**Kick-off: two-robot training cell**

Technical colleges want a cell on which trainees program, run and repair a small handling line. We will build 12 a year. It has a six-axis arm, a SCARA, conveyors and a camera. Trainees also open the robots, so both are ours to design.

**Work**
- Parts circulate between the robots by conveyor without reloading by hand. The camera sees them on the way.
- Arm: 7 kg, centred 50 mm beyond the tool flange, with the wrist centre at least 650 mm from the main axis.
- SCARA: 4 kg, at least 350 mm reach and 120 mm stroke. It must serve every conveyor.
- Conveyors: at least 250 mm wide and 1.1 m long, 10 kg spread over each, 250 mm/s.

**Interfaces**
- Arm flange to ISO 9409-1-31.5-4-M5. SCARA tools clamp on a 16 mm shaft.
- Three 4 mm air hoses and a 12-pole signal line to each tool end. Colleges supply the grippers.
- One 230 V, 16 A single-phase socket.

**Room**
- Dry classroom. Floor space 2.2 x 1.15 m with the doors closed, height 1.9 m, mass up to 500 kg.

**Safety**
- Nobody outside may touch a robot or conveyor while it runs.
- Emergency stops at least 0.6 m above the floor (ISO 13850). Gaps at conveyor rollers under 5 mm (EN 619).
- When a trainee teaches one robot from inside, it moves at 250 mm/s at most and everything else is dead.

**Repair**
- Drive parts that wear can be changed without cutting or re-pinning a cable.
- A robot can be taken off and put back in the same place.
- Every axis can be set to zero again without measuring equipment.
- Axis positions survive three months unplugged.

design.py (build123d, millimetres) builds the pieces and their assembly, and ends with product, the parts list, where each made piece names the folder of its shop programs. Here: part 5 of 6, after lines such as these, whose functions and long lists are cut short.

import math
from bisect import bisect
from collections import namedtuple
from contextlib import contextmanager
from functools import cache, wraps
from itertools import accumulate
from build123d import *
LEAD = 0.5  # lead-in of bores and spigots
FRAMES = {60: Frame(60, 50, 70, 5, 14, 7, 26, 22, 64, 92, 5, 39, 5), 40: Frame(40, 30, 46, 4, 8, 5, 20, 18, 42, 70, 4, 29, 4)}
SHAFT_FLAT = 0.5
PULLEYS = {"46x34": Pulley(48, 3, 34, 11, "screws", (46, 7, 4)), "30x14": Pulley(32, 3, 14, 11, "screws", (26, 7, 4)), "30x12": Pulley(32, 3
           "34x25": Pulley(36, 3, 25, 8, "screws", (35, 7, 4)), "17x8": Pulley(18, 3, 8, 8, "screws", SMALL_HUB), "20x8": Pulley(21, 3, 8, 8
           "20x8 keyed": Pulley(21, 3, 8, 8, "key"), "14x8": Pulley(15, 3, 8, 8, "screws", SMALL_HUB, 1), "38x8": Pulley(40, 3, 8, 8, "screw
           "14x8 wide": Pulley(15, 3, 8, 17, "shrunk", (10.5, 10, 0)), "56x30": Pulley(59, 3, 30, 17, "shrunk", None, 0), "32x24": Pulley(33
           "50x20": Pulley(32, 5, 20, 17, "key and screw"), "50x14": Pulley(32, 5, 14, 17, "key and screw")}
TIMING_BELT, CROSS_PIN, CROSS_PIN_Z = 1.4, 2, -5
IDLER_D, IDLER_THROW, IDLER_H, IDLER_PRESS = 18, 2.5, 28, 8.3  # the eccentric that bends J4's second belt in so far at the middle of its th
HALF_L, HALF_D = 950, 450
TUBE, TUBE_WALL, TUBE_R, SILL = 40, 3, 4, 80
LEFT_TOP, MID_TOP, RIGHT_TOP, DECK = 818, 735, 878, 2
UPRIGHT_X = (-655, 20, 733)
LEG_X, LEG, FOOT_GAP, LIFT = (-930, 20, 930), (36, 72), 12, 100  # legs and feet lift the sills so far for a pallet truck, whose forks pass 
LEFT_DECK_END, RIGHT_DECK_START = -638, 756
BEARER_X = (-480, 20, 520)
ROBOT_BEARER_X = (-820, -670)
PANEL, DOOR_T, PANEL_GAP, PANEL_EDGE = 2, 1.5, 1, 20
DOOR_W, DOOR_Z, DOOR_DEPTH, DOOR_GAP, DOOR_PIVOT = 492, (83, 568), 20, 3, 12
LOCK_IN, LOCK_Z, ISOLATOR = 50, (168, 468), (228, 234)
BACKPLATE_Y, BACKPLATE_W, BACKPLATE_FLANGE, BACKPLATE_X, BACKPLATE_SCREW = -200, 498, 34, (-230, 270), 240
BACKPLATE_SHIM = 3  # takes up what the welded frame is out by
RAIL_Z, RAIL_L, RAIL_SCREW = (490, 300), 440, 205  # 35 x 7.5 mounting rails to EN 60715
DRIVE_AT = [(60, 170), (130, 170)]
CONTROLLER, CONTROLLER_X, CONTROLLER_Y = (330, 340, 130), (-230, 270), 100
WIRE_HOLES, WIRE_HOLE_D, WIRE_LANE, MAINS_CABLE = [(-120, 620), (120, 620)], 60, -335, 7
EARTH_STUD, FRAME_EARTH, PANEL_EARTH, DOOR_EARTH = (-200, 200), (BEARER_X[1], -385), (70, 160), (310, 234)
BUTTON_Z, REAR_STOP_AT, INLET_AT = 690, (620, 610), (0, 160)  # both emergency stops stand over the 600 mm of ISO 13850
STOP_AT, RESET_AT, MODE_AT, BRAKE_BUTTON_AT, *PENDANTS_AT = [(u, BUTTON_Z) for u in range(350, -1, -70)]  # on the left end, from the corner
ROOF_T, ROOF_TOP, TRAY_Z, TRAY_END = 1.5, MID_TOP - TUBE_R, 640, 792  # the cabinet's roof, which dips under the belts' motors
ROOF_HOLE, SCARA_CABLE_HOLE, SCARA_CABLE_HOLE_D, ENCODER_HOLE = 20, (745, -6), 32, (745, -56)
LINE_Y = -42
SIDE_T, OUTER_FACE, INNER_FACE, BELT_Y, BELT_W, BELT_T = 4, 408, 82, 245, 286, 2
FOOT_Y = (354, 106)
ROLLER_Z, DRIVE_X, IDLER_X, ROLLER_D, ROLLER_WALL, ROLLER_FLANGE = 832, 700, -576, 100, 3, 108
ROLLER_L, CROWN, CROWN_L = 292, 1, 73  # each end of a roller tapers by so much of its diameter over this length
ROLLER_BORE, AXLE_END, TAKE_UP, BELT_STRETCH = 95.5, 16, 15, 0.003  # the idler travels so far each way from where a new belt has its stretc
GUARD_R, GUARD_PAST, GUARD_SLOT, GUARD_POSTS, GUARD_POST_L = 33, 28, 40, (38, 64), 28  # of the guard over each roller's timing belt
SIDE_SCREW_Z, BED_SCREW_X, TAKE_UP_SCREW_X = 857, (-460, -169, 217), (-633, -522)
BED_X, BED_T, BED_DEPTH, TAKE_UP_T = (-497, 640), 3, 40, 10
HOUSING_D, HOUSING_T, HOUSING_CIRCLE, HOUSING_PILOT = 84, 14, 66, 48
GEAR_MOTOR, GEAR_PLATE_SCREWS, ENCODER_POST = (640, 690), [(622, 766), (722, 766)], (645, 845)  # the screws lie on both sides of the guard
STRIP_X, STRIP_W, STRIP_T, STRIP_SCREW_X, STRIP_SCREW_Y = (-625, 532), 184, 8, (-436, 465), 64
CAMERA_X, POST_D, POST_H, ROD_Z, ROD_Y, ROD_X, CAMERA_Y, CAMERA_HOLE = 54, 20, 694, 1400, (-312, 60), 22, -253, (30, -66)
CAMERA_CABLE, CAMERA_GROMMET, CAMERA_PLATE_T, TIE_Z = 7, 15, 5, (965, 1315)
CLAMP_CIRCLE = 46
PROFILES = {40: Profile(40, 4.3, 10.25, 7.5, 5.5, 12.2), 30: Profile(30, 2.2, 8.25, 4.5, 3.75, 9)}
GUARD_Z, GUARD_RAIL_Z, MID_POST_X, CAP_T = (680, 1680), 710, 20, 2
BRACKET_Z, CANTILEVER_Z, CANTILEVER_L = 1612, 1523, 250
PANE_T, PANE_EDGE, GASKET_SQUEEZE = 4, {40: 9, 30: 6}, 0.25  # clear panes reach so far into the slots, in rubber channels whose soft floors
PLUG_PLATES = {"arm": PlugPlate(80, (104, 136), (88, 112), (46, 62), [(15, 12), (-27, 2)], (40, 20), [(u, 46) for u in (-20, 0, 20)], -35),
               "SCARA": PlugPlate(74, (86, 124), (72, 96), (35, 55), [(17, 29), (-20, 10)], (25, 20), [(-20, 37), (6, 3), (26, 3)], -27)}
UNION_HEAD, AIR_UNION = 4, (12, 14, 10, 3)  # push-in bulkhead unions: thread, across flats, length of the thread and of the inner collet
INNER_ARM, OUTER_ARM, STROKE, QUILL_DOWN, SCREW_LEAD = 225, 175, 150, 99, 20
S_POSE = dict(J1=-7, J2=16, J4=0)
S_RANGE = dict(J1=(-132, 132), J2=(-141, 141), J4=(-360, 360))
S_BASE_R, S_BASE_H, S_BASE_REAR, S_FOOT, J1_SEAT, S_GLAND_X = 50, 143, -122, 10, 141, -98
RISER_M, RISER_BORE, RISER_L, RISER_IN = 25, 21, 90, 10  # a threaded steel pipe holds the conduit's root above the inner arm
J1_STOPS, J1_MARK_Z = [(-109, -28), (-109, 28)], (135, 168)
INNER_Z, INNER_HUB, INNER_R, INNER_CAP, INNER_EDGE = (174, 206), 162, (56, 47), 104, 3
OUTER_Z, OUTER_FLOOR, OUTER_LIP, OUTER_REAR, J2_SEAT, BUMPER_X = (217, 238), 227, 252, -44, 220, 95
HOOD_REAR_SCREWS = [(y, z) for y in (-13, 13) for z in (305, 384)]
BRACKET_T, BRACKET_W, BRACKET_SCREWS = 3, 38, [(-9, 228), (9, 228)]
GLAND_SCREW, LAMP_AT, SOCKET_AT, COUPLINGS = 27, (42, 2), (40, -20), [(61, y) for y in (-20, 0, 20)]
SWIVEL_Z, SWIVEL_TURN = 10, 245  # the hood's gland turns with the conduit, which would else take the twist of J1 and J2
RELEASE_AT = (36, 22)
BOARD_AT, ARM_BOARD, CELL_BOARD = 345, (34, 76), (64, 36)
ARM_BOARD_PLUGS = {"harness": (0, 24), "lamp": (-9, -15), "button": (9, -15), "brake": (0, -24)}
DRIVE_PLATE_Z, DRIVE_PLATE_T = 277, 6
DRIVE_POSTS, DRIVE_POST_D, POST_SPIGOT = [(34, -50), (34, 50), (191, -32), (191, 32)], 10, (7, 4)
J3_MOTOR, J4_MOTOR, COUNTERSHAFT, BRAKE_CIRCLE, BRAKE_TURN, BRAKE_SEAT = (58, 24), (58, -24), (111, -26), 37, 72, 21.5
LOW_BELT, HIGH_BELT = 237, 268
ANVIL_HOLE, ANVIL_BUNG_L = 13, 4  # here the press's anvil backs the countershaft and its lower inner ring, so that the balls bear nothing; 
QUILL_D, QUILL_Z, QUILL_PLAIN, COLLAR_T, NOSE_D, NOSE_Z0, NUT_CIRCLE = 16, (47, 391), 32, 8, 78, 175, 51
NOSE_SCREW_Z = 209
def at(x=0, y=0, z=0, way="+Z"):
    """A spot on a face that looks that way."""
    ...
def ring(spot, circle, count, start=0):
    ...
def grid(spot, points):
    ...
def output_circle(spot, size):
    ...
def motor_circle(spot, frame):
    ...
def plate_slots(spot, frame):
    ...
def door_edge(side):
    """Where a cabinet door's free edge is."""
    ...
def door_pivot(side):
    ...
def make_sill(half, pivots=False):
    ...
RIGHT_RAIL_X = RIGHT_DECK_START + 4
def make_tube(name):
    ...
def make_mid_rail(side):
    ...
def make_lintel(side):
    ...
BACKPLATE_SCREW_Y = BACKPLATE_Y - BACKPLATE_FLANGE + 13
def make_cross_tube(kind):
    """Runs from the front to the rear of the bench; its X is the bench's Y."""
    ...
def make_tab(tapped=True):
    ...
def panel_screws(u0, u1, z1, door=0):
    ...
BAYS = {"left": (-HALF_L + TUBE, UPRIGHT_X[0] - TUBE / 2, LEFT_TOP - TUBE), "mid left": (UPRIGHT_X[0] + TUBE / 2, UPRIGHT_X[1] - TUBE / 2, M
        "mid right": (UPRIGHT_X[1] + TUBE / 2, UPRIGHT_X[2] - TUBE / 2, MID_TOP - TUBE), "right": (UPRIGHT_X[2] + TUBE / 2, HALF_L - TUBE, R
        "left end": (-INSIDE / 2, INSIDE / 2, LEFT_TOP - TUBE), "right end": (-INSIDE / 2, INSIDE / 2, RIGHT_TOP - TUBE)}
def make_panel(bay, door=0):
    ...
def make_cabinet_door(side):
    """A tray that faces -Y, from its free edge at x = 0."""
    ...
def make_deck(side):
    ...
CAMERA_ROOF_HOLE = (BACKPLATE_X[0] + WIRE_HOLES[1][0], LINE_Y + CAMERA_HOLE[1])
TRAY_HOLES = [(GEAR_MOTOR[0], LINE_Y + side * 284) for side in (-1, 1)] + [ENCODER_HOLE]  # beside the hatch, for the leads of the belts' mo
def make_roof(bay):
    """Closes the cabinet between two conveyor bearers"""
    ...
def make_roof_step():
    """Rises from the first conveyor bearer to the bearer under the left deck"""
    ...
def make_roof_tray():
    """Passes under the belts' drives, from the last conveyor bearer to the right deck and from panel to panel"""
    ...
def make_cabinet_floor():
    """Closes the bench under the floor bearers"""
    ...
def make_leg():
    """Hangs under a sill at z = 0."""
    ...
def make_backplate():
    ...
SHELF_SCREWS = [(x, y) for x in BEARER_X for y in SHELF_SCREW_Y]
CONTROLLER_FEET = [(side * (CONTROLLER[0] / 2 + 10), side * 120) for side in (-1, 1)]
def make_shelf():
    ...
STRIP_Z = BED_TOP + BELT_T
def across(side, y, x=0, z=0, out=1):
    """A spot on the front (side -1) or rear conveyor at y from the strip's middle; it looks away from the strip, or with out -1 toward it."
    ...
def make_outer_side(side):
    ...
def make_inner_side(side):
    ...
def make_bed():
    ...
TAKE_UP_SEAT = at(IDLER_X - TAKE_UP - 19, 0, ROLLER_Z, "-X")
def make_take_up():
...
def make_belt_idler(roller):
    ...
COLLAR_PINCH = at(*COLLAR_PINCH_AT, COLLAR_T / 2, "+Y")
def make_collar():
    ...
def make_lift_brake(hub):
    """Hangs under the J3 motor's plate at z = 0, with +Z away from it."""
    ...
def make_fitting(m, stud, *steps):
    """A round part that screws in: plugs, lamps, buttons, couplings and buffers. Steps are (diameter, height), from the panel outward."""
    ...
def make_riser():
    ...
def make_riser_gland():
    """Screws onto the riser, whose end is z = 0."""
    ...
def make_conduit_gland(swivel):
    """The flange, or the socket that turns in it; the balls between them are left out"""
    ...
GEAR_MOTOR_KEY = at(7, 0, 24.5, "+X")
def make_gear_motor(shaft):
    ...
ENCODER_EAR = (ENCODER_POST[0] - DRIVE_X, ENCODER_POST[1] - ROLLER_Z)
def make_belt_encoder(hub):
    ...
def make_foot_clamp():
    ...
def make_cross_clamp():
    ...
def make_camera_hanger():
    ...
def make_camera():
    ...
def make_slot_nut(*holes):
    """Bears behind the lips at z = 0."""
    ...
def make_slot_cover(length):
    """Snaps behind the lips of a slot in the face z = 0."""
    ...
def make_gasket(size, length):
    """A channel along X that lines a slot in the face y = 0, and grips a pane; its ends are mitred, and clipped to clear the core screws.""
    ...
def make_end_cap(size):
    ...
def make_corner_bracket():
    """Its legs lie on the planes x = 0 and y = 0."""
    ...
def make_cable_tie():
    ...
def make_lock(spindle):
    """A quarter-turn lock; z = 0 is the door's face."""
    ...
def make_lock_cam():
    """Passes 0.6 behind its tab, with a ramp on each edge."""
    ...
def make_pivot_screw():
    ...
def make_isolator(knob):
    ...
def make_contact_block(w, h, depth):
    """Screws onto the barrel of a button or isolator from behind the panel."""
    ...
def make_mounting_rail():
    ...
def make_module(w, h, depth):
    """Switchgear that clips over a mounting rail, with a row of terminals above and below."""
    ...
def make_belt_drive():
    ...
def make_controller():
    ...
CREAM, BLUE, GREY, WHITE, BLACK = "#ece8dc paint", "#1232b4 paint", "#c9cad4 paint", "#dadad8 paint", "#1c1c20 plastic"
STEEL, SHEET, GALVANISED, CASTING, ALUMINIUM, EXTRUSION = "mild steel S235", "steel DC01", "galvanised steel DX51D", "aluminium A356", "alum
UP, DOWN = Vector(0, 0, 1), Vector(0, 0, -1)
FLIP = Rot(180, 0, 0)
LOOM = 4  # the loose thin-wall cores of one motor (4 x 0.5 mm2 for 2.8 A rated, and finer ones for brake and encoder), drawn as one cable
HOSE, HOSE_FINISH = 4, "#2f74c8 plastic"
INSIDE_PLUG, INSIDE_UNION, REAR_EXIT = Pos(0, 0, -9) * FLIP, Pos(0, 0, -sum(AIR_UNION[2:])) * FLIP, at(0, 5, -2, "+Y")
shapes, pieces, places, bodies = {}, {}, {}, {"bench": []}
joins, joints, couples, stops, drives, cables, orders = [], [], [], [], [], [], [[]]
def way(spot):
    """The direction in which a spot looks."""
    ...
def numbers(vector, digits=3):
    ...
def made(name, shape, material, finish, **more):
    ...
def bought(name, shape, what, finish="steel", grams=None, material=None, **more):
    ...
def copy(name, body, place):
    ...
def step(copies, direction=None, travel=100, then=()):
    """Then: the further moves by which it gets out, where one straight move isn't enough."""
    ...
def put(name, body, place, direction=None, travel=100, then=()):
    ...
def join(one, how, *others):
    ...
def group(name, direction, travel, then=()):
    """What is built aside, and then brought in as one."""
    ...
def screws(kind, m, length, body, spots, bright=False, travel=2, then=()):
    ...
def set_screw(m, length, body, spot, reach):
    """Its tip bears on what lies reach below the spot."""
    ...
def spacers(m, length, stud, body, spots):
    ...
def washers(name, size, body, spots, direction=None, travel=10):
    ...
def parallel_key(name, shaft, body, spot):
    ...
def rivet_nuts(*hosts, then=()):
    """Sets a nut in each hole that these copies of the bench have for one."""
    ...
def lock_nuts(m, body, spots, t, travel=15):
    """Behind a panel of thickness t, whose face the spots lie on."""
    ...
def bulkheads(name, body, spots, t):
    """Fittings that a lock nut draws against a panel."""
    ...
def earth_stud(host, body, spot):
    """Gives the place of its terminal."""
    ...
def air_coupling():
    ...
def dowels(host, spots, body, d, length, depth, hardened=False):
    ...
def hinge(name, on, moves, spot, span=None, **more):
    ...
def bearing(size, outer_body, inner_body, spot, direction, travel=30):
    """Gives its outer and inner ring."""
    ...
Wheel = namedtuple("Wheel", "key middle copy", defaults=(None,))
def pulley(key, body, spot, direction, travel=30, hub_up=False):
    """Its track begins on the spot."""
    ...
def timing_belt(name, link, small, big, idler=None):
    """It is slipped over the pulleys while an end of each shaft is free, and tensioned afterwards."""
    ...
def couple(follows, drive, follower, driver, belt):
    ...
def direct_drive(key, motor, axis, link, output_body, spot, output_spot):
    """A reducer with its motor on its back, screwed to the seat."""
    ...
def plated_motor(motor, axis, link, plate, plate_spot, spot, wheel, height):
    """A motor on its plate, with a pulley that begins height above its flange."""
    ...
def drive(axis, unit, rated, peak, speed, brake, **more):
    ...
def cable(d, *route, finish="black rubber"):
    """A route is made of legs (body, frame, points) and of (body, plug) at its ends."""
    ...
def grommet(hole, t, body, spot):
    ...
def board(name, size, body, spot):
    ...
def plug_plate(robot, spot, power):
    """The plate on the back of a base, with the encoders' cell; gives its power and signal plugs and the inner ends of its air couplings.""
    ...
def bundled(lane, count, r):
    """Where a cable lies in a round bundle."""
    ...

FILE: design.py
# ---------------------------------------------------------------- SCARA
def scara(base):
    """Gives the tool point and the two plugs."""
    inner = base * Rot(0, 0, S_POSE["J1"])
    j2 = inner * Pos(INNER_ARM, 0, 0)
    outer = j2 * Rot(0, 0, S_POSE["J2"])
    quill = outer * Pos(OUTER_ARM, 0, 0) * Rot(0, 0, S_POSE["J4"])
    for axis, on, moves, spot in [("J1", "bench", "inner arm", base * Pos(0, 0, J1_OUT)), ("J2", "inner arm", "outer arm", j2 * Pos(0, 0, J2_OUT)), ("J4", "outer arm", "spline nut", quill * Pos(0, 0, OUTER_Z[0]))]:
        hinge(axis, on, moves, spot, [end - S_POSE[axis] for end in S_RANGE[axis]])
    joints.append({"name": "J3", "type": "slide", "on": "spline nut", "moves": "quill", "at": numbers((quill * Pos(0, 0, OUTER_Z[0])).position), "axis": [0, 0, 1], "range": [QUILL_DOWN - STROKE, QUILL_DOWN]})
    gland, swivel = (bought(name, make_conduit_gland(turns), "flanged swivel gland with ball bearing for 34 mm corrugated conduit", BLACK, 30)
                     for name, turns in (("Conduit gland", False), ("Conduit swivel", True)))

    put(made("SCARA base", make_scara_base(), CASTING, WHITE), "bench", base)
    m1 = direct_drive("J1", "400", "J1", "bench", "inner arm", base * Pos(0, 0, J1_SEAT), inner * Pos(0, 0, J1_SEAT))
    shape = make_fitting(PLUG_PLATES["SCARA"].threads[0], 12, (30, 6), (28, 20), (18, 10))
    power = bought("SCARA power plug", shape, "circular power connector M25, 14 poles and earth, 250 V 9 A, with its cable plug", BLACK, 130)
    plugs, air = plug_plate("SCARA", base * S_PLUG_FACE, power)
    riser = bought("Conduit riser", make_riser(), f"threaded steel conduit nipple M{RISER_M} x 1.5, {RISER_L} long", "zinc steel", material="steel")
    put(riser, "bench", base * S_GLAND, UP, 20)
    lock_nuts(RISER_M, "bench", [base * RISER_FOOT * FLIP], 0, RISER_L)
    stop = bought("J1 stop", make_fitting(8, 10, (16, 40), (14, 2)), "stop post 16 x 42, steel with a rubber sleeve and a stud M8", "#9a9ca4 plastic", 45)
    step([copy(stop, "bench", spot) for spot in grid(base * Pos(0, 0, S_BASE_H), J1_STOPS)], UP, 15)
    put(bought("Riser gland", make_riser_gland(), f"gland for 34 mm corrugated conduit, female M{RISER_M} x 1.5", BLACK, 40), "bench", base * S_GLAND, UP, 20)
    put(made("Inner arm", make_inner_arm(), CASTING, WHITE), "inner arm", inner, UP, 30)
    screws("cap", 4, 16, "inner arm", output_circle(inner * Pos(0, 0, J1_OUT + 8), 25))
    put(made("Inner arm cap", make_inner_cap(), "aluminium 5052-H32", WHITE), "inner arm", inner * Pos(0, 0, INNER_Z[1] - 2), UP, 10)
    screws("sunk", 3, 6, "inner arm", [inner * spot * Pos(0, 0, 2) for spot in INNER_CAP_SCREWS], bright=True)

    with group("outer arm", UP, 60):
        arm = put(made("Outer arm", make_outer_arm(), CASTING, WHITE), "outer arm", outer)
        seat = at(z=J2_SEAT, way="-Z")
        m2 = direct_drive("17", "100", "J2", "outer arm", "inner arm", outer * seat, j2 * seat)
        put(bought("Buffer", make_fitting(8, 10, (18, 20), (16, 2)), "stop post 18 x 22, steel with a rubber sleeve and a stud M8", "#9a9ca4 plastic", 25), "outer arm", outer * at(BUMPER_X, 0, OUTER_Z[0], "-Z"), DOWN, 14)
        post = made("Drive post", make_drive_post(), "steel C45", "steel")
        step([copy(post, "outer arm", spot) for spot in grid(outer * Pos(0, 0, (OUTER_FLOOR + DRIVE_PLATE_Z) / 2), DRIVE_POSTS)], UP, 35)
        screws("sunk", 4, 16, "outer arm", grid(outer * at(z=OUTER_Z[0], way="-Z"), DRIVE_POSTS))

        what = "rotary ball spline nut 16 mm with its support bearing"
        nut = copy(bought("Spline nut", make_spline_nut(), what, grams=210), "spline nut", quill)
        step([copy(bought("Spline nut housing", make_nut_housing(44, 211, 233, (211, OUTER_Z[0]), 5, 0), what, grams=150), "outer arm", outer * Pos(OUTER_ARM, 0)), nut], DOWN, 45)
        screws("cap", 4, 16, "outer arm", ring(outer * at(OUTER_ARM, 0, 211, "-Z"), NUT_CIRCLE, 5))
        put(made("Nose cover", make_nose_cover(), ALUMINIUM, WHITE), "outer arm", outer * Pos(OUTER_ARM, 0), DOWN, 50)
        screws("cap", 3, 12, "outer arm", ring(outer * at(OUTER_ARM, 0, NOSE_SCREW_Z, "-Z"), NOSE_D - 8, 2))
        wheel = pulley("56x30", "spline nut", quill * Pos(0, 0, LOW_BELT), UP)
        join(wheel.copy, "press", nut)

        counter = outer * Pos(*COUNTERSHAFT)
        low_rings = bearing("688", "outer arm", "countershaft", counter * Pos(0, 0, OUTER_FLOOR - 5), UP)
        with group("countershaft", UP, 50):
            shaft = put(made("Countershaft", make_countershaft(), "steel C45", "steel"), "countershaft", counter)
            low = pulley("14x8 wide", "countershaft", counter * Pos(0, 0, LOW_BELT), DOWN, 40)
            join(low.copy, "press", shaft)
            dowels(shaft, [counter * at(5, 0, LOW_BELT + CROSS_PIN_Z, "+X")], "countershaft", CROSS_PIN, 10, 10)
            high = pulley("38x8", "countershaft", counter * Pos(0, 0, HIGH_BELT), UP)
            washers("Distance ring", (8.1, 10.5, 2), "countershaft", [counter * Pos(0, 0, HIGH_BELT + PULLEYS["38x8"].width)])
        hinge("countershaft", "outer arm", "countershaft", counter * Pos(0, 0, LOW_BELT))
        idler, what = outer * Pos(0, 0, OUTER_FLOOR) * idler_spot(), f"eccentric belt idler {IDLER_D} x 16, throw {IDLER_THROW}"
        belt = timing_belt("J4 second belt", "outer arm", low, wheel, idler)
        couple("countershaft", "J4", low, wheel, belt)
        pair = [copy(bought("Idler post", make_belt_idler(False), what, grams=22), "outer arm", idler), copy(bought("Idler roller", make_belt_idler(True), what, grams=16), "J4 idler", idler)]
        step(pair, UP, 35)
        screws("cap", 4, 35, "outer arm", [idler * Pos(IDLER_THROW, 0, IDLER_H)])
        hinge("J4 idler", "outer arm", "J4 idler", idler * Pos(0, 0, 15))
        couples.append({"follows": "J4 idler", "drive": "J4", "between": [pair[1], wheel.copy], "belt": belt, "crossed": True})
        first_belt = timing_belt("J4 first belt", "outer arm", Wheel("14x8", outer * Pos(*J4_MOTOR, HIGH_BELT + PULLEYS["14x8"].width / 2)), high)

        top, units = outer * Pos(0, 0, DRIVE_PLATE_Z + DRIVE_PLATE_T), {}
        motor_spots = {axis: top * Pos(*where, FRAMES[40].plate_t) * FLIP for axis, where in (("J3", J3_MOTOR), ("J4", J4_MOTOR))}

        def motor(axis, name, key):
            spot = motor_spots[axis]
            with group(f"{axis} motor", UP, 70):
                made(name, make_motor_plate(40, axis == "J3"), STEEL, "zinc steel")
                units[axis], small = plated_motor("100B" if axis == "J4" else "100", axis, "outer arm", name, spot, spot, key, spot.position.Z - high.middle.position.Z - PULLEYS[key].width / 2)
            return small

        # The lift is built on the drive plate, where its belt passes over the free ends of the quill and the motor.
        with group("drive plate", UP, 260):
            plate = put(made("Drive plate", make_drive_plate(), ALUMINIUM, "aluminium"), "outer arm", outer * Pos(0, 0, DRIVE_PLATE_Z))
            what = f"ball screw spline shaft 16 mm, lead {SCREW_LEAD}, with rotary ball screw nut"
            rod_copy = copy(bought("Quill", make_quill(), what, "chrome", 280), "quill", quill)
            screw_nut = copy(bought("Screw nut", make_screw_nut(), what, grams=170), "screw nut", quill)
            with group("quill", UP, 260):
                step([rod_copy, screw_nut, copy(bought("Screw nut housing", make_nut_housing(42, 277, 303, (283, 288), 3, 60), what, grams=140), "outer arm", outer * Pos(OUTER_ARM, 0))])
            screws("cap", 4, 10, "outer arm", ring(outer * Pos(OUTER_ARM, 0, 288), NUT_CIRCLE, 3, 60))
            lift = pulley("32x24", "screw nut", quill * Pos(0, 0, HIGH_BELT), DOWN, 240)
            small = motor("J3", "J3 motor plate", "20x8")
            couple("J3 rotor", "screw nut", small, lift, timing_belt("J3 belt", "outer arm", small, lift))
            screws("cap", 4, 10, "outer arm", plate_slots(motor_spots["J3"] * FLIP, 40))
            under, what = motor_spots["J3"] * Pos(0, 0, FRAMES[40].plate_t), "spring-applied holding brake 24 V 6 W, 0.32 N m"
            step([copy(bought("Lift brake", make_lift_brake(False), what, "blackened steel", 110), "outer arm", under), copy(bought("Lift brake hub", make_lift_brake(True), what, grams=25), "J3 rotor", under)], DOWN, 30)
            screws("cap", 4, 25, "outer arm", ring(under * Pos(0, 0, BRAKE_SEAT), BRAKE_CIRCLE, 3, BRAKE_TURN))
            set_screw(3, 4, "J3 rotor", under * at(8, 0, 17.3, "+X"), 4 + SHAFT_FLAT)
        washers("Washer M4", (4.3, 9, 2), "outer arm", grid(top, DRIVE_POSTS))
        screws("cap", 4, 12, "outer arm", grid(top * Pos(0, 0, 2), DRIVE_POSTS))
        high_rings = bearing("688", "outer arm", "countershaft", top * Pos(*COUNTERSHAFT, -5), UP)
        for rings, host in ((low_rings, arm), (high_rings, plate)):
            join(rings[0], "press", host)
            join(rings[1], "press", shaft)
        bung = bought("Countershaft bung", make_ring(0, ANVIL_HOLE + 0.2, ANVIL_BUNG_L, LEAD), f"silicone bung for a {ANVIL_HOLE} mm hole", "#dadad8 plastic", material="rubber")
        join(put(bung, "outer arm", counter * Pos(0, 0, OUTER_Z[0]), DOWN, 10), "press", arm)
        couple("J4 rotor", "countershaft", motor("J4", "Motor plate 40", "14x8"), high, first_belt)  # its pulley has no lower flange, and drops into the belt
        screws("cap", 4, 10, "outer arm", plate_slots(motor_spots["J4"] * FLIP, 40))
        hinge("screw nut", "outer arm", "screw nut", quill * Pos(0, 0, 290))
        couples.append({"follows": "screw nut", "drive": "J3", "ratio": -360 / SCREW_LEAD, "between": [screw_nut, rod_copy], "unit": True})
        collar = bought("Stop collar", make_collar(), "slit clamp collar 16 x 30 x 8", "chrome", 28)
        for z, direction, end, other in ((QUILL_Z[1] - COLLAR_T, UP, QUILL_DOWN - STROKE, screw_nut), (NOSE_Z0 - QUILL_DOWN - COLLAR_T, DOWN, QUILL_DOWN, nut)):
            clamped = join(put(collar, "quill", quill * Pos(0, 0, z), direction, 35), "clamp", rod_copy)
            stops.append({"joint": "J3", "at": end, "between": [clamped, other]})
            screws("cap", 3, 10, "quill", [quill * Pos(0, 0, z) * COLLAR_PINCH])  # class 12.9, at 2 N m

        with group("cable bracket", UP, 220):
            put(made("Cable bracket", make_cable_bracket(), "stainless steel 304", "stainless steel"), "outer arm", outer)
            board("Arm board", ARM_BOARD, "outer arm", outer * ARM_BOARD_SPOT)
            panel = outer * Pos(0, 0, BRACKET_TOP)
            step([copy(gland, "outer arm", panel), copy(swivel, "conduit swivel", panel)], UP, 20)
            hinge("conduit swivel", "outer arm", "conduit swivel", panel * Pos(0, 0, SWIVEL_Z / 2), (-SWIVEL_TURN, SWIVEL_TURN), holds_by="load")
            screws("cap", 4, 12, "outer arm", grid(panel * Pos(0, 0, 4), GLAND_SCREWS))
            step([copy(bought("Nut M4", make_nut(4, 7, 3.2), "ISO4032 M4"), "outer arm", spot * FLIP) for spot in grid(panel * Pos(0, 0, -BRACKET_T), GLAND_SCREWS)], DOWN, 10)
            for name, shape, what, finish, point in (("Lamp", make_fitting(12, 10, (16, 4), (20, 13)), "LED signal lamp 24 V 0.5 W", "#d2491e plastic", LAMP_AT),
                                                     ("User socket", make_fitting(12, 8, (16, 8), (18, 10)), "circular socket M12, 12 poles, with dust cap", BLACK, SOCKET_AT),
                                                     ("Release button", make_fitting(12, 12, (14, 3), (9, 4)), "push button 12 mm, 24 V 1 A", "chrome", RELEASE_AT)):
                bulkheads(bought(name, shape, what, finish, 20), "outer arm", grid(panel, [point]), BRACKET_T)
            bulkheads(air_coupling(), "outer arm", grid(panel, COUPLINGS), BRACKET_T)
        screws("button", 4, 8, "outer arm", [outer * at(OUTER_REAR - BRACKET_T, y, z, "-X") for y, z in BRACKET_SCREWS], bright=True)
        put(made("Hood", make_hood(), "ABS", WHITE), "outer arm", outer, UP, 220)
        screws("button", 3, 8, "outer arm", [outer * spot for spot in hood_spots(-0.4)], bright=True)
        screws("button", 3, 6, "outer arm", [outer * at(HOOD_REAR, y, z, "-X") for y, z in HOOD_REAR_SCREWS], bright=True)
    screws("cap", 3, 12, "inner arm", output_circle(j2 * at(z=J2_OUT - 7, way="-Z"), 17))

    drive("J1", m1, 50, 127, 700, False)
    drive("J2", m2, 20, 56, 440, False)
    drive("J3", units["J3"], 140, 400, 1250, True, **{"with": "J4"})
    drive("J4", units["J4"], 3.2, 6, 2600, True)  # the peak is what the second belt bears
    scara_harness(base, outer, plugs, air, [unit[2] for unit in (m1, m2, units["J3"], units["J4"])])
    return (quill * Pos(0, 0, QUILL_Z[0])).position, plugs


def scara_harness(base, outer, plugs, air, motors):
    """The cables and hoses of the outer arm run through a corrugated conduit."""
    def arch(u, v):
        return [("bench", base, [(S_GLAND_X + u, v, 350), (u - 62, v - 6, 502)]), ("inner arm", base, [(80, v - 16, 570 - u)]), ("outer arm", outer, [(-38 - u, v, 526)])]
    cable(34, ("bench", base * S_GLAND * Pos(0, 0, 7)), *arch(0, 0), ("conduit swivel", outer * Pos(0, 0, BRACKET_TOP + 14)))
    inlets = [("bench", plug * INSIDE_PLUG) for plug in plugs]
    sockets = {name: ("outer arm", outer * ARM_BOARD_SPOT * Pos(*point, 14)) for name, point in ARM_BOARD_PLUGS.items()}
    hood = lambda *points: ("outer arm", outer, points)
    under = lambda point, stud: ("outer arm", outer * at(*point, BRACKET_TOP - stud, "-Z"))
    cable(LOOM, inlets[0], ("bench", base, [(-70, 6, 54)]), ("bench", motors[0]))
    tails = [[hood((-8, 0, 340)), ("outer arm", motors[1] * REAR_EXIT)], [hood((6, 14, 362), (22, 23, 344)), ("outer arm", motors[2])],
             [hood((6, -14, 366), (22, -23, 361)), ("outer arm", motors[3])], [hood((-9, 0, 378)), sockets["harness"]], [hood((10, -8, 380), (30, -15, 374)), under(SOCKET_AT, 8)]]
    # The hose on J4's side passes over that motor, which is longer by its brake.
    tails += [[hood((8, y / 2, 378), (x - 24, *((y, 368) if y >= 0 else (y - 9, 377)))), under((x, y), sum(AIR_UNION[2:]))] for x, y in COUPLINGS]
    for lane, (start, tail) in enumerate(zip([inlets[0]] * 4 + [inlets[1]] + [("bench", end) for end in air], tails)):
        (u, v), hose, side = bundled(lane, 8, 5.6), lane > 4, (base.inverse() * start[1]).position.Y / 2
        rise = ("bench", base, [(-90 + u, v + side, 88), (-92 + u, v, 108), *[(S_GLAND_X + u, v, z) for z in (128, 140, 220, 235)]])
        cable(HOSE if hose else LOOM, start, rise, *arch(u, v), hood((-u, v, 435), (-u, v, 402)), *tail, finish=HOSE_FINISH if hose else "black rubber")
    cable(2.5, sockets["lamp"], hood((0, -7, 342), (30, 0, 372)), under(LAMP_AT, 10))
    cable(2.5, sockets["button"], hood((0, 12, 342), (26, 20, 372)), under(RELEASE_AT, 12))
    cable(2.5, sockets["brake"], hood((-8, 14, 316), (8, 30, 290), (16, 30, 258)), ("outer arm", outer * at(J3_MOTOR[0] - 14.5, J3_MOTOR[1], 250, "-X")))


# ---------------------------------------------------------------- bench
def frame_at(x, y, z, x_dir, z_dir):
    return Plane((x, y, z), x_dir, z_dir).location


def bench_frame():
    """Gives the panels' places and the earth terminal."""
    steel = lambda name, shape: made(name, shape, STEEL, CREAM)
    weld = lambda name, shape, place, *hosts, direction=UP, travel=100: join(put(steel(name, shape), "bench", place, direction, travel), "weld", *hosts)
    edge_y, edge_x, along_y = HALF_D - TUBE / 2, HALF_L - TUBE / 2, Rot(0, 0, 90)
    sills = {-1: put(steel("Front sill", make_sill(HALF_L, True)), "bench", Pos(0, -edge_y, SILL / 2))}
    ends = {side: weld("End sill", make_sill(HALF_D), Pos(side * edge_x, 0, SILL / 2) * Rot(0, 0, 90 * side), sills[-1]) for side in (-1, 1)}
    sills[1] = weld("Rear sill", make_sill(HALF_L), Pos(0, edge_y, SILL / 2) * Rot(0, 0, 180), *ends.values())
    floor = [weld("Floor bearer", make_cross_tube("floor"), Pos(x, 0, SILL - TUBE / 2) * along_y, *sills.values()) for x in BEARER_X]
    terminal = earth_stud(floor[1], "bench", at(*FRAME_EARTH, SILL))
    join(put(made("Cabinet floor", make_cabinet_floor(), SHEET, CREAM), "bench", Location(), DOWN, 100), "weld", *sills.values(), *ends.values(), *floor)
    for side in (-1, 1):
        for x in LEG_X:
            weld("Leg", make_leg(), Pos(x, side * edge_y, 0), sills[side], direction=DOWN)
    rails, lintels, posts = {}, {}, {}
    for side in (-1, 1):
        y = side * edge_y
        post = lambda name, x: weld(name, make_tube(name), Pos(x, y, SILL) * Rot(0, -90, 0), sills[side])
        left = [post("Left upright", x) for x in (-edge_x, UPRIGHT_X[0])]
        middle = [post("Middle upright", x) for x in UPRIGHT_X[1:]]
        right = post("Right upright", edge_x)
        posts[side] = [*left, *middle, right]
    sheet = lambda name, shape, *hosts: join(put(made(name, shape, SHEET, CREAM), "bench", Location(), UP, 250), "weld", *hosts)
    tray = sheet("Roof tray", make_roof_tray(), posts[-1][3], posts[1][3])
    for side in (-1, 1):
        y, left, middle, right = side * edge_y, posts[side][:2], posts[side][2:4], posts[side][4]
        if side < 0:
            centre = middle[0]
            for door, name, host in ((-1, "Left lintel", left[1]), (1, "Right lintel", middle[1])):
                lintels[door] = weld(name, make_lintel(door), Pos(0, y + PANEL, DOOR_Z[1] + DOOR_GAP + TUBE / 2), host, centre, direction=Vector(0, -1, 0))
        rails["mid", side] = weld("Front mid rail" if side < 0 else "Rear mid rail", make_mid_rail(side), Pos(0, y, MID_TOP - TUBE / 2), left[1], *middle)
        rails["left", side] = weld("Left rail", make_tube("Left rail"), Pos(-HALF_L, y, LEFT_TOP - TUBE / 2) * Rot(90 * (side > 0), 0, 0), *left)
        rails["right", side] = weld("Right rail", make_tube("Right rail"), Pos(RIGHT_RAIL_X, y, RIGHT_TOP - TUBE / 2), right)
    pair = lambda key: (rails[key, -1], rails[key, 1])
    upper = [weld("Conveyor bearer", make_cross_tube("upper"), Pos(x, 0, MID_TOP - TUBE / 2) * along_y, *pair("mid")) for x in BEARER_X]
    robot = [weld("Robot bearer", make_cross_tube("robot"), Pos(x, 0, LEFT_TOP - TUBE / 2) * along_y, *pair("left")) for x in ROBOT_BEARER_X]
    join(tray, "weld", upper[2], weld("Deck bearer", make_cross_tube("deck"), Pos(RIGHT_RAIL_X + TUBE / 2, 0, RIGHT_TOP - TUBE / 2) * along_y, *pair("right")))
    sheet("Roof step", make_roof_step(), robot[1], upper[0], *pair("mid"))
    for bay, name in enumerate(("Left roof", "Right roof")):
        sheet(name, make_roof(bay), *upper[bay:bay + 2], *pair("mid"))
    tops = {key: weld("End rail", make_cross_tube("end"), Pos(side * edge_x, 0, z - TUBE / 2) * Rot(0, 0, -90 * side), *pair(key)) for key, side, z in (("left", -1, LEFT_TOP), ("right", 1, RIGHT_TOP))}

    panels = []
    for side in (-1, 1):
        wall = frame_at(0, side * HALF_D + (PANEL if side < 0 else 0), 0, (1, 0, 0), (0, -1, 0))
        for bay, door, rail in (("left", 0, "left"), ("mid left", -1, "mid"), ("mid right", 1, "mid"), ("right", 0, "right")):
            name = f"{bay.capitalize()} panel" if not door else f"{'Front' if side < 0 else 'Rear'} {bay[4:]} panel"
            panels.append((name, bay, door * (side < 0), wall, side > 0, sills[side], rails[rail, side]))
    for side, key in ((-1, "left"), (1, "right")):
        panels.append((f"{key.capitalize()} end panel", f"{key} end", 0, frame_at(side * (HALF_L - PANEL), 0, 0, (0, side, 0), (side, 0, 0)), False, ends[side], tops[key]))
    for _, bay, door, wall, turned_over, sill, rail in panels:
        for u, z in panel_screws(*BAYS[bay], door):
            back = wall * Pos(u, z, PANEL * turned_over) * Rot(0, 180 * turned_over, 0)
            low = z < DOOR_Z[1]
            weld("Tab", make_tab(), back * Rot(0, 0, 90 if low else -90) * Pos(-PANEL_GAP - PANEL_EDGE, 0), sill if low else rail, direction=way(back), travel=20)
    # The four wide panels also rest on a stop halfway up each side and one in the middle of the top.
    wide = {"mid left": posts[1][1:3], "mid right": posts[1][2:4], "left end": (posts[1][0], posts[-1][0]), "right end": (posts[-1][4], posts[1][4])}
    for _, bay, door, wall, turned_over, _, rail in panels:
        if bay in wide and not door:
            u0, u1, top = BAYS[bay]
            for u, z, turn, host in ((u0, (SILL + top) / 2, 0, wide[bay][0]), (u1, (SILL + top) / 2, 180, wide[bay][1]), ((u0 + u1) / 2, top, -90, rail)):
                back = wall * Pos(u, z, PANEL * turned_over) * Rot(0, 0, turn) * Rot(180 * turned_over, 0, 0)
                weld("Panel stop", make_tab(False), back, host, direction=way(back), travel=20)
    for side in (-1, 1):
        for z in LOCK_Z:
            weld("Tab", make_tab(), frame_at(UPRIGHT_X[1] + side * TUBE / 2, DOOR_DEPTH - HALF_D, z, (side, 0, 0), (0, -1, 0)), centre, direction=Vector(0, -1, 0), travel=40)
    deck = weld("Left deck", make_deck(-1), Pos(0, 0, LEFT_TOP), *pair("left"), tops["left"])
    weld("Right deck", make_deck(1), Pos(0, 0, RIGHT_TOP), *pair("right"), tops["right"])
    rivet_nuts(sills[-1], *lintels.values(), then=[(0, -100, 0)])
    rivet_nuts(*floor, *upper, then=[(-2000, 0, 0)])
    rivet_nuts(deck)
    rivet_nuts(tray, then=[(0, 0, -60), (500, 0, 0)])
    for hole, point, z in ((ROOF_HOLE, CAMERA_ROOF_HOLE, ROOF_TOP), (SCARA_CABLE_HOLE_D, SCARA_CABLE_HOLE, TRAY_Z), *((ROOF_HOLE, point, TRAY_Z) for point in TRAY_HOLES)):
        grommet(hole, ROOF_T, "bench", Pos(*point, z - ROOF_T))
    leg_ends = [at(x, side * edge_y, -LEG[1], "-Z") for side in (-1, 1) for x in LEG_X]
    foot = bought("Levelling foot", make_fitting(10, 40, (16, 6), (50, 10)), "levelling foot M10 x 40 with a 50 mm pad", "zinc steel", 180)
    nut = bought("Nut M10", make_nut(10, 16, 8.4), "ISO4032 M10")
    for k, spot in enumerate(leg_ends, 1):
        with group(f"levelling foot {k}", DOWN, 45):
            put(foot, "bench", spot * Pos(0, 0, FOOT_GAP))
            put(nut, "bench", spot, UP, 45)
    return panels, terminal


# A stop opens its circuit; reset and brake release close theirs, so that a broken lead commands nothing.
CONTACTS = {"Contact block": "two positive-break contacts", "Closing contact block": "two normally open contacts", "Selector contact block": "one normally open contact for each position"}


def panel_switch(name, shape, what, finish, spot, block="Contact block"):
    """A 22 mm button with its contact block; gives the place of its terminals."""
    put(bought(name, shape, what, finish, 40), "bench", spot, way(spot), 20)
    behind = spot * Pos(0, 0, -PANEL) * FLIP
    put(bought(block, make_contact_block(36, 36, 46), f"contact block 22 mm, {CONTACTS[block]}, 24 V 3 A", BLACK, 35), "bench", behind, way(behind), 15)
    return behind * Pos(0, 0, 46)


def cabinet_door(side, hand, ends):
    """Comes in beside its place, so that the cams pass their tabs."""
    body, frame = f"{hand} cabinet door", Pos(door_edge(side), -HALF_D, 0)
    pivot = Pos(door_pivot(side), DOOR_PIVOT - HALF_D, 0)
    locks = {f"{hand} {height} lock": frame * at(side * LOCK_IN, 0, z, "-Y") * Rot(0, 0, 90 + 90 * side) for height, z in zip(("lower", "upper"), LOCK_Z)}
    put(bought("Door washer", make_ring(8.4, 16, DOOR_GAP), "nylon washer 8.4 x 16 x 3", "white plastic", material="PA6"), "bench", pivot * Pos(0, 0, SILL), UP, 10)
    with group(body, Vector(side, 0, 0), 40, [(0, -150, 0)]):
        door = put(made(f"{hand.title()} cabinet door", make_cabinet_door(side), SHEET, GREY), body, frame)
        if side > 0:
            ends["door earth"] = earth_stud(door, body, frame * at(DOOR_EARTH[0], DOOR_T, DOOR_EARTH[1], "+Y"))
        for name, spot in locks.items():
            what = "quarter-turn cabinet lock with square drive"
            pair = [copy(bought("Lock housing", make_lock(False), what, "chrome", 35), body, spot), copy(bought("Lock spindle", make_lock(True), what, "blackened steel", 15), name, spot)]
            step(pair, way(spot), 35)
            lock_nuts(16, body, [spot], DOOR_T, 30)
            put(bought("Lock cam", make_lock_cam(), "cam for a quarter-turn lock", "zinc steel", 15), name, spot, -way(spot), 10)
            screws("button", 4, 8, name, [spot * Pos(0, 0, -27) * FLIP])
            hinge(name, body, name, spot, (0, 90), holds_by=pair)
        if side > 0:
            spot, what = frame * at(ISOLATOR[0], 0, ISOLATOR[1], "-Y"), "door isolator 230 V 32 A, two poles, lockable"
            pair = [copy(bought("Isolator plate", make_isolator(False), what, "#e8c51c plastic", 40), body, spot), copy(bought("Isolator knob", make_isolator(True), what, "#d8232a plastic", 35), "isolator", spot)]
            step(pair, way(spot), 20)
            ends["isolator"] = spot * Pos(0, 0, -DOOR_T) * FLIP
            put(bought("Isolator switch", make_contact_block(54, 64, 62), "load switch 230 V 32 A, two poles", "grey plastic", 160), body, ends["isolator"], -way(spot), 15)
            hinge("isolator", body, "isolator", spot, (0, 90), holds_by=pair)
    screw = bought("Door pivot", make_pivot_screw(), "shoulder screw 8 x 6, M6", material="steel")
    for spot in (pivot * Pos(0, 0, SILL), pivot * Pos(0, 0, DOOR_Z[1] + DOOR_GAP) * FLIP):
        put(screw, "bench", spot, way(spot), 32, [(0, 30, 0), (side * 60, 0, 0), (0, -100, 0)])
    hinge(body, "bench", body, pivot * at(z=SILL, way="+Z" if side > 0 else "-Z"), (0, 100), holds_by="hand", after={name: 90 for name in locks})


def close_bench(panels, ends):
    stop = lambda spot: panel_switch("Stop button", make_fitting(22, 12, (30, 14), (40, 16)), "emergency stop button 22 mm, turn to release", "#d8232a plastic", spot)
    for name, bay, door, wall, turned_over, _, _ in panels:
        out = way(wall) * (-1 if turned_over else 1)
        with group(f"{name} {len(places.get(name, [])) + 1}", out, 80):
            panel = put(made(name, make_panel(bay, door), SHEET, BLUE), "bench", wall)
            if bay == "left end":
                front = wall * Pos(0, 0, PANEL)
                ends["panel earth"] = earth_stud(panel, "bench", wall * Pos(*PANEL_EARTH) * FLIP)
                ends["stop"] = stop(front * Pos(*STOP_AT))
                button, key = make_fitting(22, 12, (30, 8), (22, 3)), make_fitting(22, 12, (30, 8), (20, 14))
                ends["reset"] = panel_switch("Reset button", button, "push button 22 mm", "#2f74c8 plastic", front * Pos(*RESET_AT), "Closing contact block")
                ends["release"] = panel_switch("Brake button", button, "push button 22 mm, hold to run", "#e8c51c plastic", front * Pos(*BRAKE_BUTTON_AT), "Closing contact block")
                ends["mode"] = panel_switch("Mode selector", key, "key selector 22 mm, four positions, key free in each", "chrome", front * Pos(*MODE_AT), "Selector contact block")
                socket = bought("Pendant socket", make_fitting(20, 12, (26, 6), (24, 20)), "socket for a teach pendant, 19 poles, with its bridging plug", BLACK, 70)
                bulkheads(socket, "bench", grid(front, PENDANTS_AT), PANEL)
                ends["pendants"] = [spot * Pos(0, 0, -12) * FLIP for spot in grid(front, PENDANTS_AT)]
                inlet = bought("Mains inlet", make_fitting(16, 10, (26, 5), (24, 22)), "mains inlet 230 V 16 A, two poles and earth, keyed", BLACK, 30)
                bulkheads(inlet, "bench", [front * Pos(*INLET_AT)], PANEL)
                ends["inlet"] = front * Pos(*INLET_AT, -10) * FLIP
            if bay == "mid right" and not door:
                ends["rear stop"] = stop(wall * Pos(*REAR_STOP_AT) * FLIP)
        screws("button", 5, 8, "bench", [wall * Pos(u, z, PANEL * (not turned_over)) * Rot(180 * turned_over, 0, 0) for u, z in panel_screws(*BAYS[bay], door)])


BRANCHES = {machine: f"Second contactor, {machine}" for machine in ("SCARA", "Arm", "belts")}
# Switchgear: backplate, rail, place along it, width, height, depth, grams, colour
MODULES = {"PLC": (0, 0, -130, 130, 100, 90, 600, "#3a3c42", "PLC 24 V 15 W with EtherCAT and two encoder inputs"),
           "Network switch": (0, 0, -40, 30, 110, 90, 250, "#3a3c42", "Ethernet switch 24 V 3 W, five ports, with power over Ethernet"),
           "Safety relay": (0, 0, 50, 135, 100, 115, 800, "#e8c51c", "configurable safety relay 24 V 8 W, PL e, with 28 safe inputs and 8 two-channel safe outputs, each instant or delayed"),
           "Power supply": (0, 0, 160, 60, 125, 115, 900, "#9a9ca4", "power supply 230 V to 24 V 3.8 A, short-circuit proof"),
           "Terminal block": (0, 1, 0, 216, 60, 48, 400, "#9a9ca4", "row of terminals 400 V 32 A with earth terminals"),
           "Breaker": (1, 0, -150, 36, 85, 72, 240, "#eeeeee", "circuit breaker 230 V C16, two poles"),
           "Mains filter": (1, 0, -70, 72, 110, 70, 500, "#9a9ca4", "mains filter 250 V 16 A"),
           **{name: (1, 0, 60 * k, 45, 80, 90, 380, "#eeeeee", "contactor 230 V 25 A, coil 24 V, mirror contact") for k, name in enumerate(["First contactor", *BRANCHES.values()])}}

def electrics():
    """Gives the frame of each unit."""
    units, rails, from_left = {}, {}, Vector(-1, 0, 0)
    rivet_nuts(put(made("Shelf", make_shelf(), GALVANISED, "zinc steel"), "bench", Pos(0, 0, SILL), from_left, 1550))
    screws("button", 5, 12, "bench", grid(at(z=SILL + 2), SHELF_SCREWS))
    for x, robot in zip(CONTROLLER_X[::-1], ("SCARA", "Arm")):
        units[robot] = Pos(x, CONTROLLER_Y, SILL + 2)
        what = f"robot controller 230 V {'0.9 kW, four' if robot == 'SCARA' else '1.6 kW, six'} servo drives with brake outputs, separate control supply, safe torque off, safely limited speed and safe zones"
        put(bought(f"{robot} controller", make_controller(), what, "#3a3c42 paint", 8000 if robot == "SCARA" else 10000), "bench", units[robot], from_left, x + 1200)
        screws("button", 4, 12, "bench", grid(units[robot] * Pos(0, 0, 2), CONTROLLER_FEET))
    for k in (1, 0):
        frame = Pos(BACKPLATE_X[k], 0, 0)
        front = frame * at(y=BACKPLATE_Y - 2, way="-Y")
        with group(f"backplate {k + 1}", from_left, BACKPLATE_X[k] + 1250):
            rivet_nuts(put(made("Backplate", make_backplate(), GALVANISED, "zinc steel"), "bench", frame))
            for point in WIRE_HOLES:
                grommet(WIRE_HOLE_D, 2, "bench", front * Pos(*point, -2))
            for row, z in enumerate(RAIL_Z[:2 - k]):
                rails[k, row] = put(bought("Mounting rail", make_mounting_rail(), "mounting rail 35 x 7.5", "zinc steel", material="steel"), "bench", front * Pos(0, z), way(front), 20)
                screws("button", 4, 12, "bench", grid(front * Pos(0, z, 1), [(-RAIL_SCREW, 0), (RAIL_SCREW, 0)]))
            for hand, point in zip(("front", "rear"), DRIVE_AT * k):
                units[hand] = front * Pos(*point)
                put(bought("Belt drive", make_belt_drive(), "servo drive 230 V 200 W with safe torque off", "#3a3c42 plastic", 780), "bench", units[hand], way(front), 20)
                screws("button", 4, 12, "bench", grid(units[hand] * Pos(0, 0, 4), [(0, -74), (0, 74)]))
            units["earth", k] = front * Pos(*EARTH_STUD)
            put(bought("Earth stud", make_fitting(5, 10, (10, 4), (5, 10)), "earth stud M5 with ring terminal", "brass", 6), "bench", units["earth", k], way(front), 10)
        ends = lambda z, direction: [frame * at(side * BACKPLATE_SCREW, BACKPLATE_SCREW_Y, z, direction) for side in (-1, 1)]
        screws("button", 5, 12, "bench", ends(SILL + 2, "+Z"))
        washers("Shim", (5.5, 15, BACKPLATE_SHIM), "bench", ends(MID_TOP - TUBE, "-Z"), Vector(0, -1, 0), 40)
        screws("button", 5, 16, "bench", ends(MID_TOP - TUBE - BACKPLATE_SHIM - 2, "-Z"))
    for name, (k, row, x, w, h, depth, grams, colour, what) in MODULES.items():
        units[name] = at(BACKPLATE_X[k] + x, BACKPLATE_Y - 2, RAIL_Z[row], "-Y")
        join(put(bought(name.split(",")[0], make_module(w, h, depth), what, f"{colour} plastic", grams), "bench", units[name], way(units[name]), 260), "snap", rails[k, row])
    return units


# ---------------------------------------------------------------- conveyors
def roller(body, middle, idler, core):
    """Presses tube and discs onto the core; gives the tube."""
    shell = put(made("Roller tube", make_roller_tube(), ALUMINIUM, "aluminium"), body, middle * Rot(0, 90, 0), way(middle), 360)
    discs = []
    for turn in (0, 180):
        spot = middle * Rot(turn, 0, 0) * Pos(0, 0, ROLLER_L / 2)
        discs.append(join(put(made("Idler disc" if idler else "Drive disc", make_roller_disc(idler), ALUMINIUM, "aluminium"), body, spot, way(spot), 100), "press", shell))
        if idler:
            rings = bearing("6004", body, "bench", spot * Pos(0, 0, -10), way(spot))
            join(rings[0], "press", discs[-1])
            join(rings[1], "press", core)
        else:
            join(discs[-1], "press", core)
    return shell


def conveyor(side, hand):
    """Gives the plugs of its motor and its encoder."""
    line, driven, idler, rotor = Pos(0, LINE_Y, 0), f"{hand} belt", f"{hand} idler", f"{hand} gear motor"
    spot = lambda y, x=0, z=0, out=1: line * across(side, y, x, z, out)
    outward = Vector(0, side, 0)
    inner_in, outer_in = INNER_FACE + SIDE_T, OUTER_FACE - SIDE_T
    with group(f"{hand} conveyor", UP, 300):
        rivet_nuts(put(made(f"{hand.title()} inner side", make_inner_side(side), STEEL, CREAM), "bench", line))
        with group(f"{hand} bed", outward, 40):
            rivet_nuts(put(made("Slider bed", make_bed(), GALVANISED, "zinc steel"), "bench", line * Pos(0, side * BELT_Y)))
        screws("button", 6, 16, "bench", [spot(INNER_FACE, x, SIDE_SCREW_Z, -1) for x in BED_SCREW_X])
        with group(idler, outward, 60):
            axle = put(made("Idler axle", make_idler_axle(), "steel C45", "zinc steel"), "bench", spot(BELT_Y, IDLER_X, ROLLER_Z))
            idle_tube = roller(idler, spot(BELT_Y, IDLER_X, ROLLER_Z), True, axle)
            for y, direction in ((inner_in + TAKE_UP_T / 2, -outward), (outer_in - TAKE_UP_T / 2, outward)):
                plate = line * Pos(0, side * y)
                put(made("Take-up plate", make_take_up(), STEEL, "zinc steel"), "bench", plate, direction, 20)
                screw = bought("Take-up screw", make_draw_screw(5, 50), "self-locking socket cap screw M5 x 50 with a nylon strip, threaded to the head", "blackened steel", material="steel")
                put(screw, "bench", plate * TAKE_UP_SEAT, way(TAKE_UP_SEAT), 55)
        screws("button", 6, 12, "bench", [spot(INNER_FACE, x, SIDE_SCREW_Z, -1) for x in TAKE_UP_SCREW_X])
        with group(driven, outward, 120):
            shaft = put(made("Drive shaft", make_drive_shaft(), "steel C45", "zinc steel"), driven, spot(BELT_Y, DRIVE_X, ROLLER_Z))
            drive_tube = roller(driven, spot(BELT_Y, DRIVE_X, ROLLER_Z), False, shaft)
        span = DRIVE_X - IDLER_X
        shape = make_belt(((0, 0, ROLLER_D / 2), (span, 0, ROLLER_D / 2)), BELT_W, BELT_T)
        belt = copy(bought("Conveyor belt", shape, f"endless PVC conveyor belt {BELT_W} x {round((2 * span + math.pi * ROLLER_D) / (1 + BELT_STRETCH))}", "#33463f plastic", material="rubber"), "bench", spot(BELT_Y, IDLER_X, ROLLER_Z))
        orders[-1].append({"put": [belt], "in_place": "threaded"})  # endless, of PVC on fabric: it is slipped on from the open side, and drawn flat over the crowns
        rivet_nuts(put(made(f"{hand.title()} outer side", make_outer_side(side), STEEL, CREAM), "bench", line, outward, 80))
        screws("button", 6, 16, "bench", [spot(OUTER_FACE, x, SIDE_SCREW_Z) for x in BED_SCREW_X])
        screws("button", 6, 12, "bench", [spot(OUTER_FACE, x, SIDE_SCREW_Z) for x in TAKE_UP_SCREW_X])
        inside = spot(INNER_FACE, DRIVE_X, ROLLER_Z, -1)
        for seat in (spot(OUTER_FACE, DRIVE_X, ROLLER_Z), inside):
            flange = put(made("Bearing flange", make_bearing_flange(), "steel C45", "zinc steel"), "bench", seat, way(seat), 80)
            screws("cap", 5, 20, "bench", ring(seat * Pos(0, 0, HOUSING_T - 5.5), HOUSING_CIRCLE, 4))
            rings = bearing("6004", "bench", driven, seat * Pos(0, 0, HOUSING_T - 12), way(seat), 80)
            join(rings[0], "press", flange)
            join(rings[1], "press", shaft)
        end = spot(OUTER_FACE + HOUSING_T, DRIVE_X, ROLLER_Z)
        washers("Shaft washer", (8.4, 24, 2), driven, [end])
        screws("button", 8, 16, driven, [end * Pos(0, 0, 2)], bright=True)

        mount, what = spot(INNER_FACE, *GEAR_MOTOR, -1), "servo gear motor 200 V 100 W, planetary 25:1, with encoder"
        with group(rotor, DOWN, 130):
            put(made("Gear motor plate", make_gear_motor_plate(), STEEL, "zinc steel"), "bench", line * at(GEAR_MOTOR[0], side * (INNER_FACE - 3), GEAR_MOTOR[1], "-Y"))
            unit = [copy(bought("Gear motor", make_gear_motor(False), what, "#26262a paint", 1250), "bench", mount), copy(bought("Gear motor shaft", make_gear_motor(True), what, grams=100), rotor, mount)]
            step(unit, outward, 45)
            screws("cap", 5, 12, "bench", motor_circle(mount * Pos(0, 0, 6), 60))
            parallel_key("Gear motor key", 14, rotor, mount * GEAR_MOTOR_KEY)
            small = pulley("50x14", rotor, mount * Pos(0, 0, 16), -outward)
        parallel_key("Key", 20, driven, spot(BELT_Y, DRIVE_X, ROLLER_Z) * KEY_SEAT)
        big = pulley("50x20", driven, inside * Pos(0, 0, 16), -outward, 60)
        couple(rotor, driven, small, big, timing_belt("Roller belt", "bench", small, big))
        screws("cap", 6, 16, "bench", [spot(INNER_FACE - 6, *point, -1) for point in GEAR_PLATE_SCREWS])
        plate_face = Plane(mount.position - outward * 6, (BELT_SPAN.X, 0, BELT_SPAN.Y), -outward).location
        posts = grid(plate_face, [(u, 0) for u in GUARD_POSTS])
        spacers(4, GUARD_POST_L, 5, "bench", posts)
        spacers(4, 42, 4, "bench", [spot(INNER_FACE, *ENCODER_POST, -1)])
        case, what = Plane(inside.position - outward * 42, (ENCODER_EAR[0], 0, ENCODER_EAR[1]), -outward).location, "hollow-shaft encoder 24 V, 2500 pulses, bore 20"
        step([copy(bought("Belt encoder", make_belt_encoder(False), what, BLACK, 140), "bench", case), copy(bought("Belt encoder hub", make_belt_encoder(True), what, grams=50), driven, case)], -outward, 40)
        set_screw(4, 5, driven, case * at(15, 0, -3.5, "+X"), 5)
        screws("cap", 4, 8, "bench", [spot(INNER_FACE - 43, *ENCODER_POST, -1)])
        put(made("Belt guard", make_belt_guard(), "PETG", BLACK), "bench", plate_face * Pos(0, 0, GUARD_POST_L), -outward, 5, [Plane(plate_face).x_dir * -240])
        screws("button", 4, 8, "bench", [post * Pos(0, 0, GUARD_POST_L + 2) for post in posts])
    screws("cap", 6, 16, "bench", [line * at(x, side * y, MID_TOP - TUBE_WALL, "-Z") for x in BEARER_X for y in FOOT_Y], travel=TUBE)
    middle = line * Pos(0, side * BELT_Y)
    put(made("Nip plate", make_nip_plate(), SHEET, CREAM), "bench", middle, UP, 80)
    screws("button", 5, 12, "bench", [middle * hole for hole in NIP_SCREWS], bright=True)
    with group(f"{hand} transfer plate", Vector(-1, 0, 0), RIGHT_RAIL_X - RIGHT_DECK_START + 0.5, [(0, 0, 60)]):
        rivet_nuts(put(made("Transfer plate", make_transfer_plate(), SHEET, "blackened steel"), "bench", middle))
    screws("cap", 5, 12, "bench", [middle * hole * Pos(0, 0, TUBE_WALL) for hole in TRANSFER_SCREWS], travel=TUBE, then=[(0, 0, -60), (500, 0, 0)])
    for name, where in ((driven, (BELT_Y, DRIVE_X, ROLLER_Z)), (idler, (BELT_Y, IDLER_X, ROLLER_Z)), (rotor, (INNER_FACE, *GEAR_MOTOR))):
        hinge(name, "bench", name, line * at(where[1], side * where[0], where[2], "+Y"))
    couples.append({"follows": idler, "drive": driven, "between": [idle_tube, drive_tube], "belt": belt})
    drive(driven, unit, 6, 18, 360, False)
    return mount * Pos(0, 0, -148) * FLIP, Plane((case * Pos(0, 0, 12)).position + DOWN * 27, z_dir=DOWN).location


def camera_stand():
    """Gives the camera's plug."""
    top = Pos(0, LINE_Y, STRIP_Z + STRIP_T)
    foot, cross = top * Pos(CAMERA_X, 0), Pos(CAMERA_X, LINE_Y, ROD_Z)
    hanger = Pos(CAMERA_X + ROD_X, CAMERA_Y, ROD_Z)
    bar = lambda name, upright: made(name, make_stand_bar(upright), "steel C45", "chrome")
    camera = hanger * Pos(0, 0, -27 - CAMERA_PLATE_T)
    put(bought("Foot clamp", make_foot_clamp(), "die-cast flanged clamp for a 20 mm bar", "#1c1c20 paint", 85), "bench", foot, UP, 20)
    screws("cap", 5, 12, "bench", ring(foot * Pos(0, 0, 6), CLAMP_CIRCLE, 4, 45), bright=True)
    post = put(bar("Camera post", True), "bench", foot * Rot(0, -90, 0), UP, 50)
    set_screw(6, 12, "bench", foot * at(22, 0, 26, "+X"), 12)
    for z in TIE_Z:
        orders[-1].append({"put": [tie := copy(bought("Cable tie", make_cable_tie(), "cable tie 4 mm", BLACK, material="PA6", flexible=True), "bench", Pos(CAMERA_X, LINE_Y, z))], "in_place": "tied"})
        join(tie, "tie", post)
    put(bought("Cross clamp", make_cross_clamp(), "die-cast cross clamp for 20 mm bars", "#1c1c20 paint", 80), "bench", cross, UP, 220)
    set_screw(6, 10, "bench", cross * at(-20, way="-X"), 10)
    arm = put(bar("Camera rod", False), "bench", Pos(CAMERA_X + ROD_X, ROD_Y[0], ROD_Z) * Rot(0, 0, 90), Vector(0, -1, 0), 140)
    set_screw(6, 10, "bench", cross * at(ROD_X + 20, way="+X"), 10)
    with group("camera", Vector(0, -1, 0), 130):
        put(made("Camera plate", make_camera_plate(), ALUMINIUM, "#8a6248 paint"), "bench", camera)
        put(bought("Camera", make_camera(), "smart camera 24 V 8 W with ring light and lens", "#2a282c plastic", 320), "bench", camera, DOWN, 20)
        screws("button", 4, 10, "bench", grid(hanger * Pos(0, 0, -27), CAMERA_SCREWS), bright=True)
        join(put(bought("Camera hanger", make_camera_hanger(), "die-cast slit foot clamp for a 20 mm bar", "#1c1c20 paint", 55), "bench", hanger, UP, 20), "clamp", arm)
        screws("cap", 4, 8, "bench", grid(hanger * Pos(0, 0, -23), HANGER_SCREWS), bright=True)
    screws("cap", 5, 12, "bench", [hanger * HANGER_PINCH], bright=True)
    return camera * at(0, 62, -22, "+Y")


# ---------------------------------------------------------------- guard
def slot_nut(body, spot, size, length, holes=(0,)):
    """Slides in along the spot's X, behind the lips of the face that the spot lies on."""
    name = bought("Slot nut" if len(holes) == 1 else "Double slot nut", make_slot_nut(*holes), f"slot 8 nut, {len(holes)} x M6", "zinc steel", material="steel")
    put(name, body, spot * Pos(0, 0, -PROFILES[size].lip), Plane(spot).x_dir, length)


def guard_bar(name, body, frame, *coming):
    return put(made(name, make_profile(name), EXTRUSION, "aluminium"), body, frame, *coming)


def core_screws(name, body, frame):
    """Button heads that stand out of a bar's ends by the thickness of a lip."""
    lip = PROFILES[BARS[name].size].lip
    screws("button", 8, 20, body, [frame * at(-lip, way="-X"), frame * at(BARS[name].length + lip, way="+X")])


def end_caps(name, body, frame, host):
    size, length, *_ = BARS[name]
    cap = bought(f"End cap {size}", make_end_cap(size), f"end cap for {size} mm profile", BLACK, material="PA6")
    for spot in (frame * at(way="-X"), frame * at(length, way="+X")):
        join(put(cap, body, spot, way(spot), 12), "press", host)


def slot_cover(host, spot, length):
    name = bought(f"Slot cover {length}", make_slot_cover(length), f"slot 8 cover strip, {length} long", BLACK, material="PVC", flexible=True)
    join(put(name, "bench", spot, way(spot), 8), "snap", host)


def glaze(name, body, frame, direction):
    """Slides a pane with its channels in between two rails; the next upright shuts it in."""
    u0, u1, z0, z1, size = OPENINGS[name]
    u, z = (u0 + u1) / 2, (z0 + z1) / 2
    with group(f"{name} {len(places.get(name, [])) + 1}", direction, u1 - u0 + 50):
        put(made(name, make_pane(name), "PC", "clear"), body, frame)
        for k, (point, length) in enumerate(zip(((u, z0), (u1, z), (u, z1), (u0, z)), (u1 - u0, z1 - z0) * 2)):
            spot, what = frame * Pos(*point) * Rot(0, 0, 90 * k), f"EPDM glazing channel for {PANE_T} mm in the slot of {size} mm profile, {length:g} long"
            channel = bought(f"Glazing channel {length:g}", make_gasket(size, length), what, "black rubber" if size == 40 else "#b4b6bc plastic", material="rubber")
            put(channel, body, spot, -Plane(spot).y_dir, 15)


def corner_bracket(spot):
    name = bought("Corner bracket", make_corner_bracket(), "die-cast corner bracket 36 x 36 for slot 8", "aluminium", material="aluminium")
    put(name, "bench", spot, Plane(spot).x_dir + Plane(spot).y_dir, 30)
    for seat in (at(20, 4, 0, "+Y"), at(4, 20, 0, "+X")):
        screws("button", 6, 12, "bench", [spot * seat], bright=True)


def cantilever():
    root = Pos(MID_POST_X, -HALF_D, CANTILEVER_Z) * Rot(0, 0, 90)
    with group("cantilever", Vector(0, 1, 0), 40):
        guard_bar("Cantilever", "bench", root)
        for turn in (0, 180):
            slot_nut("bench", root * Rot(turn, 0, 0) * Pos(20, 0, 20), 40, 260)
    for turn in (0, 180):
        corner_bracket(root * Rot(turn, 0, 0) * Pos(0, 0, 20) * Rot(90, 0, 0))
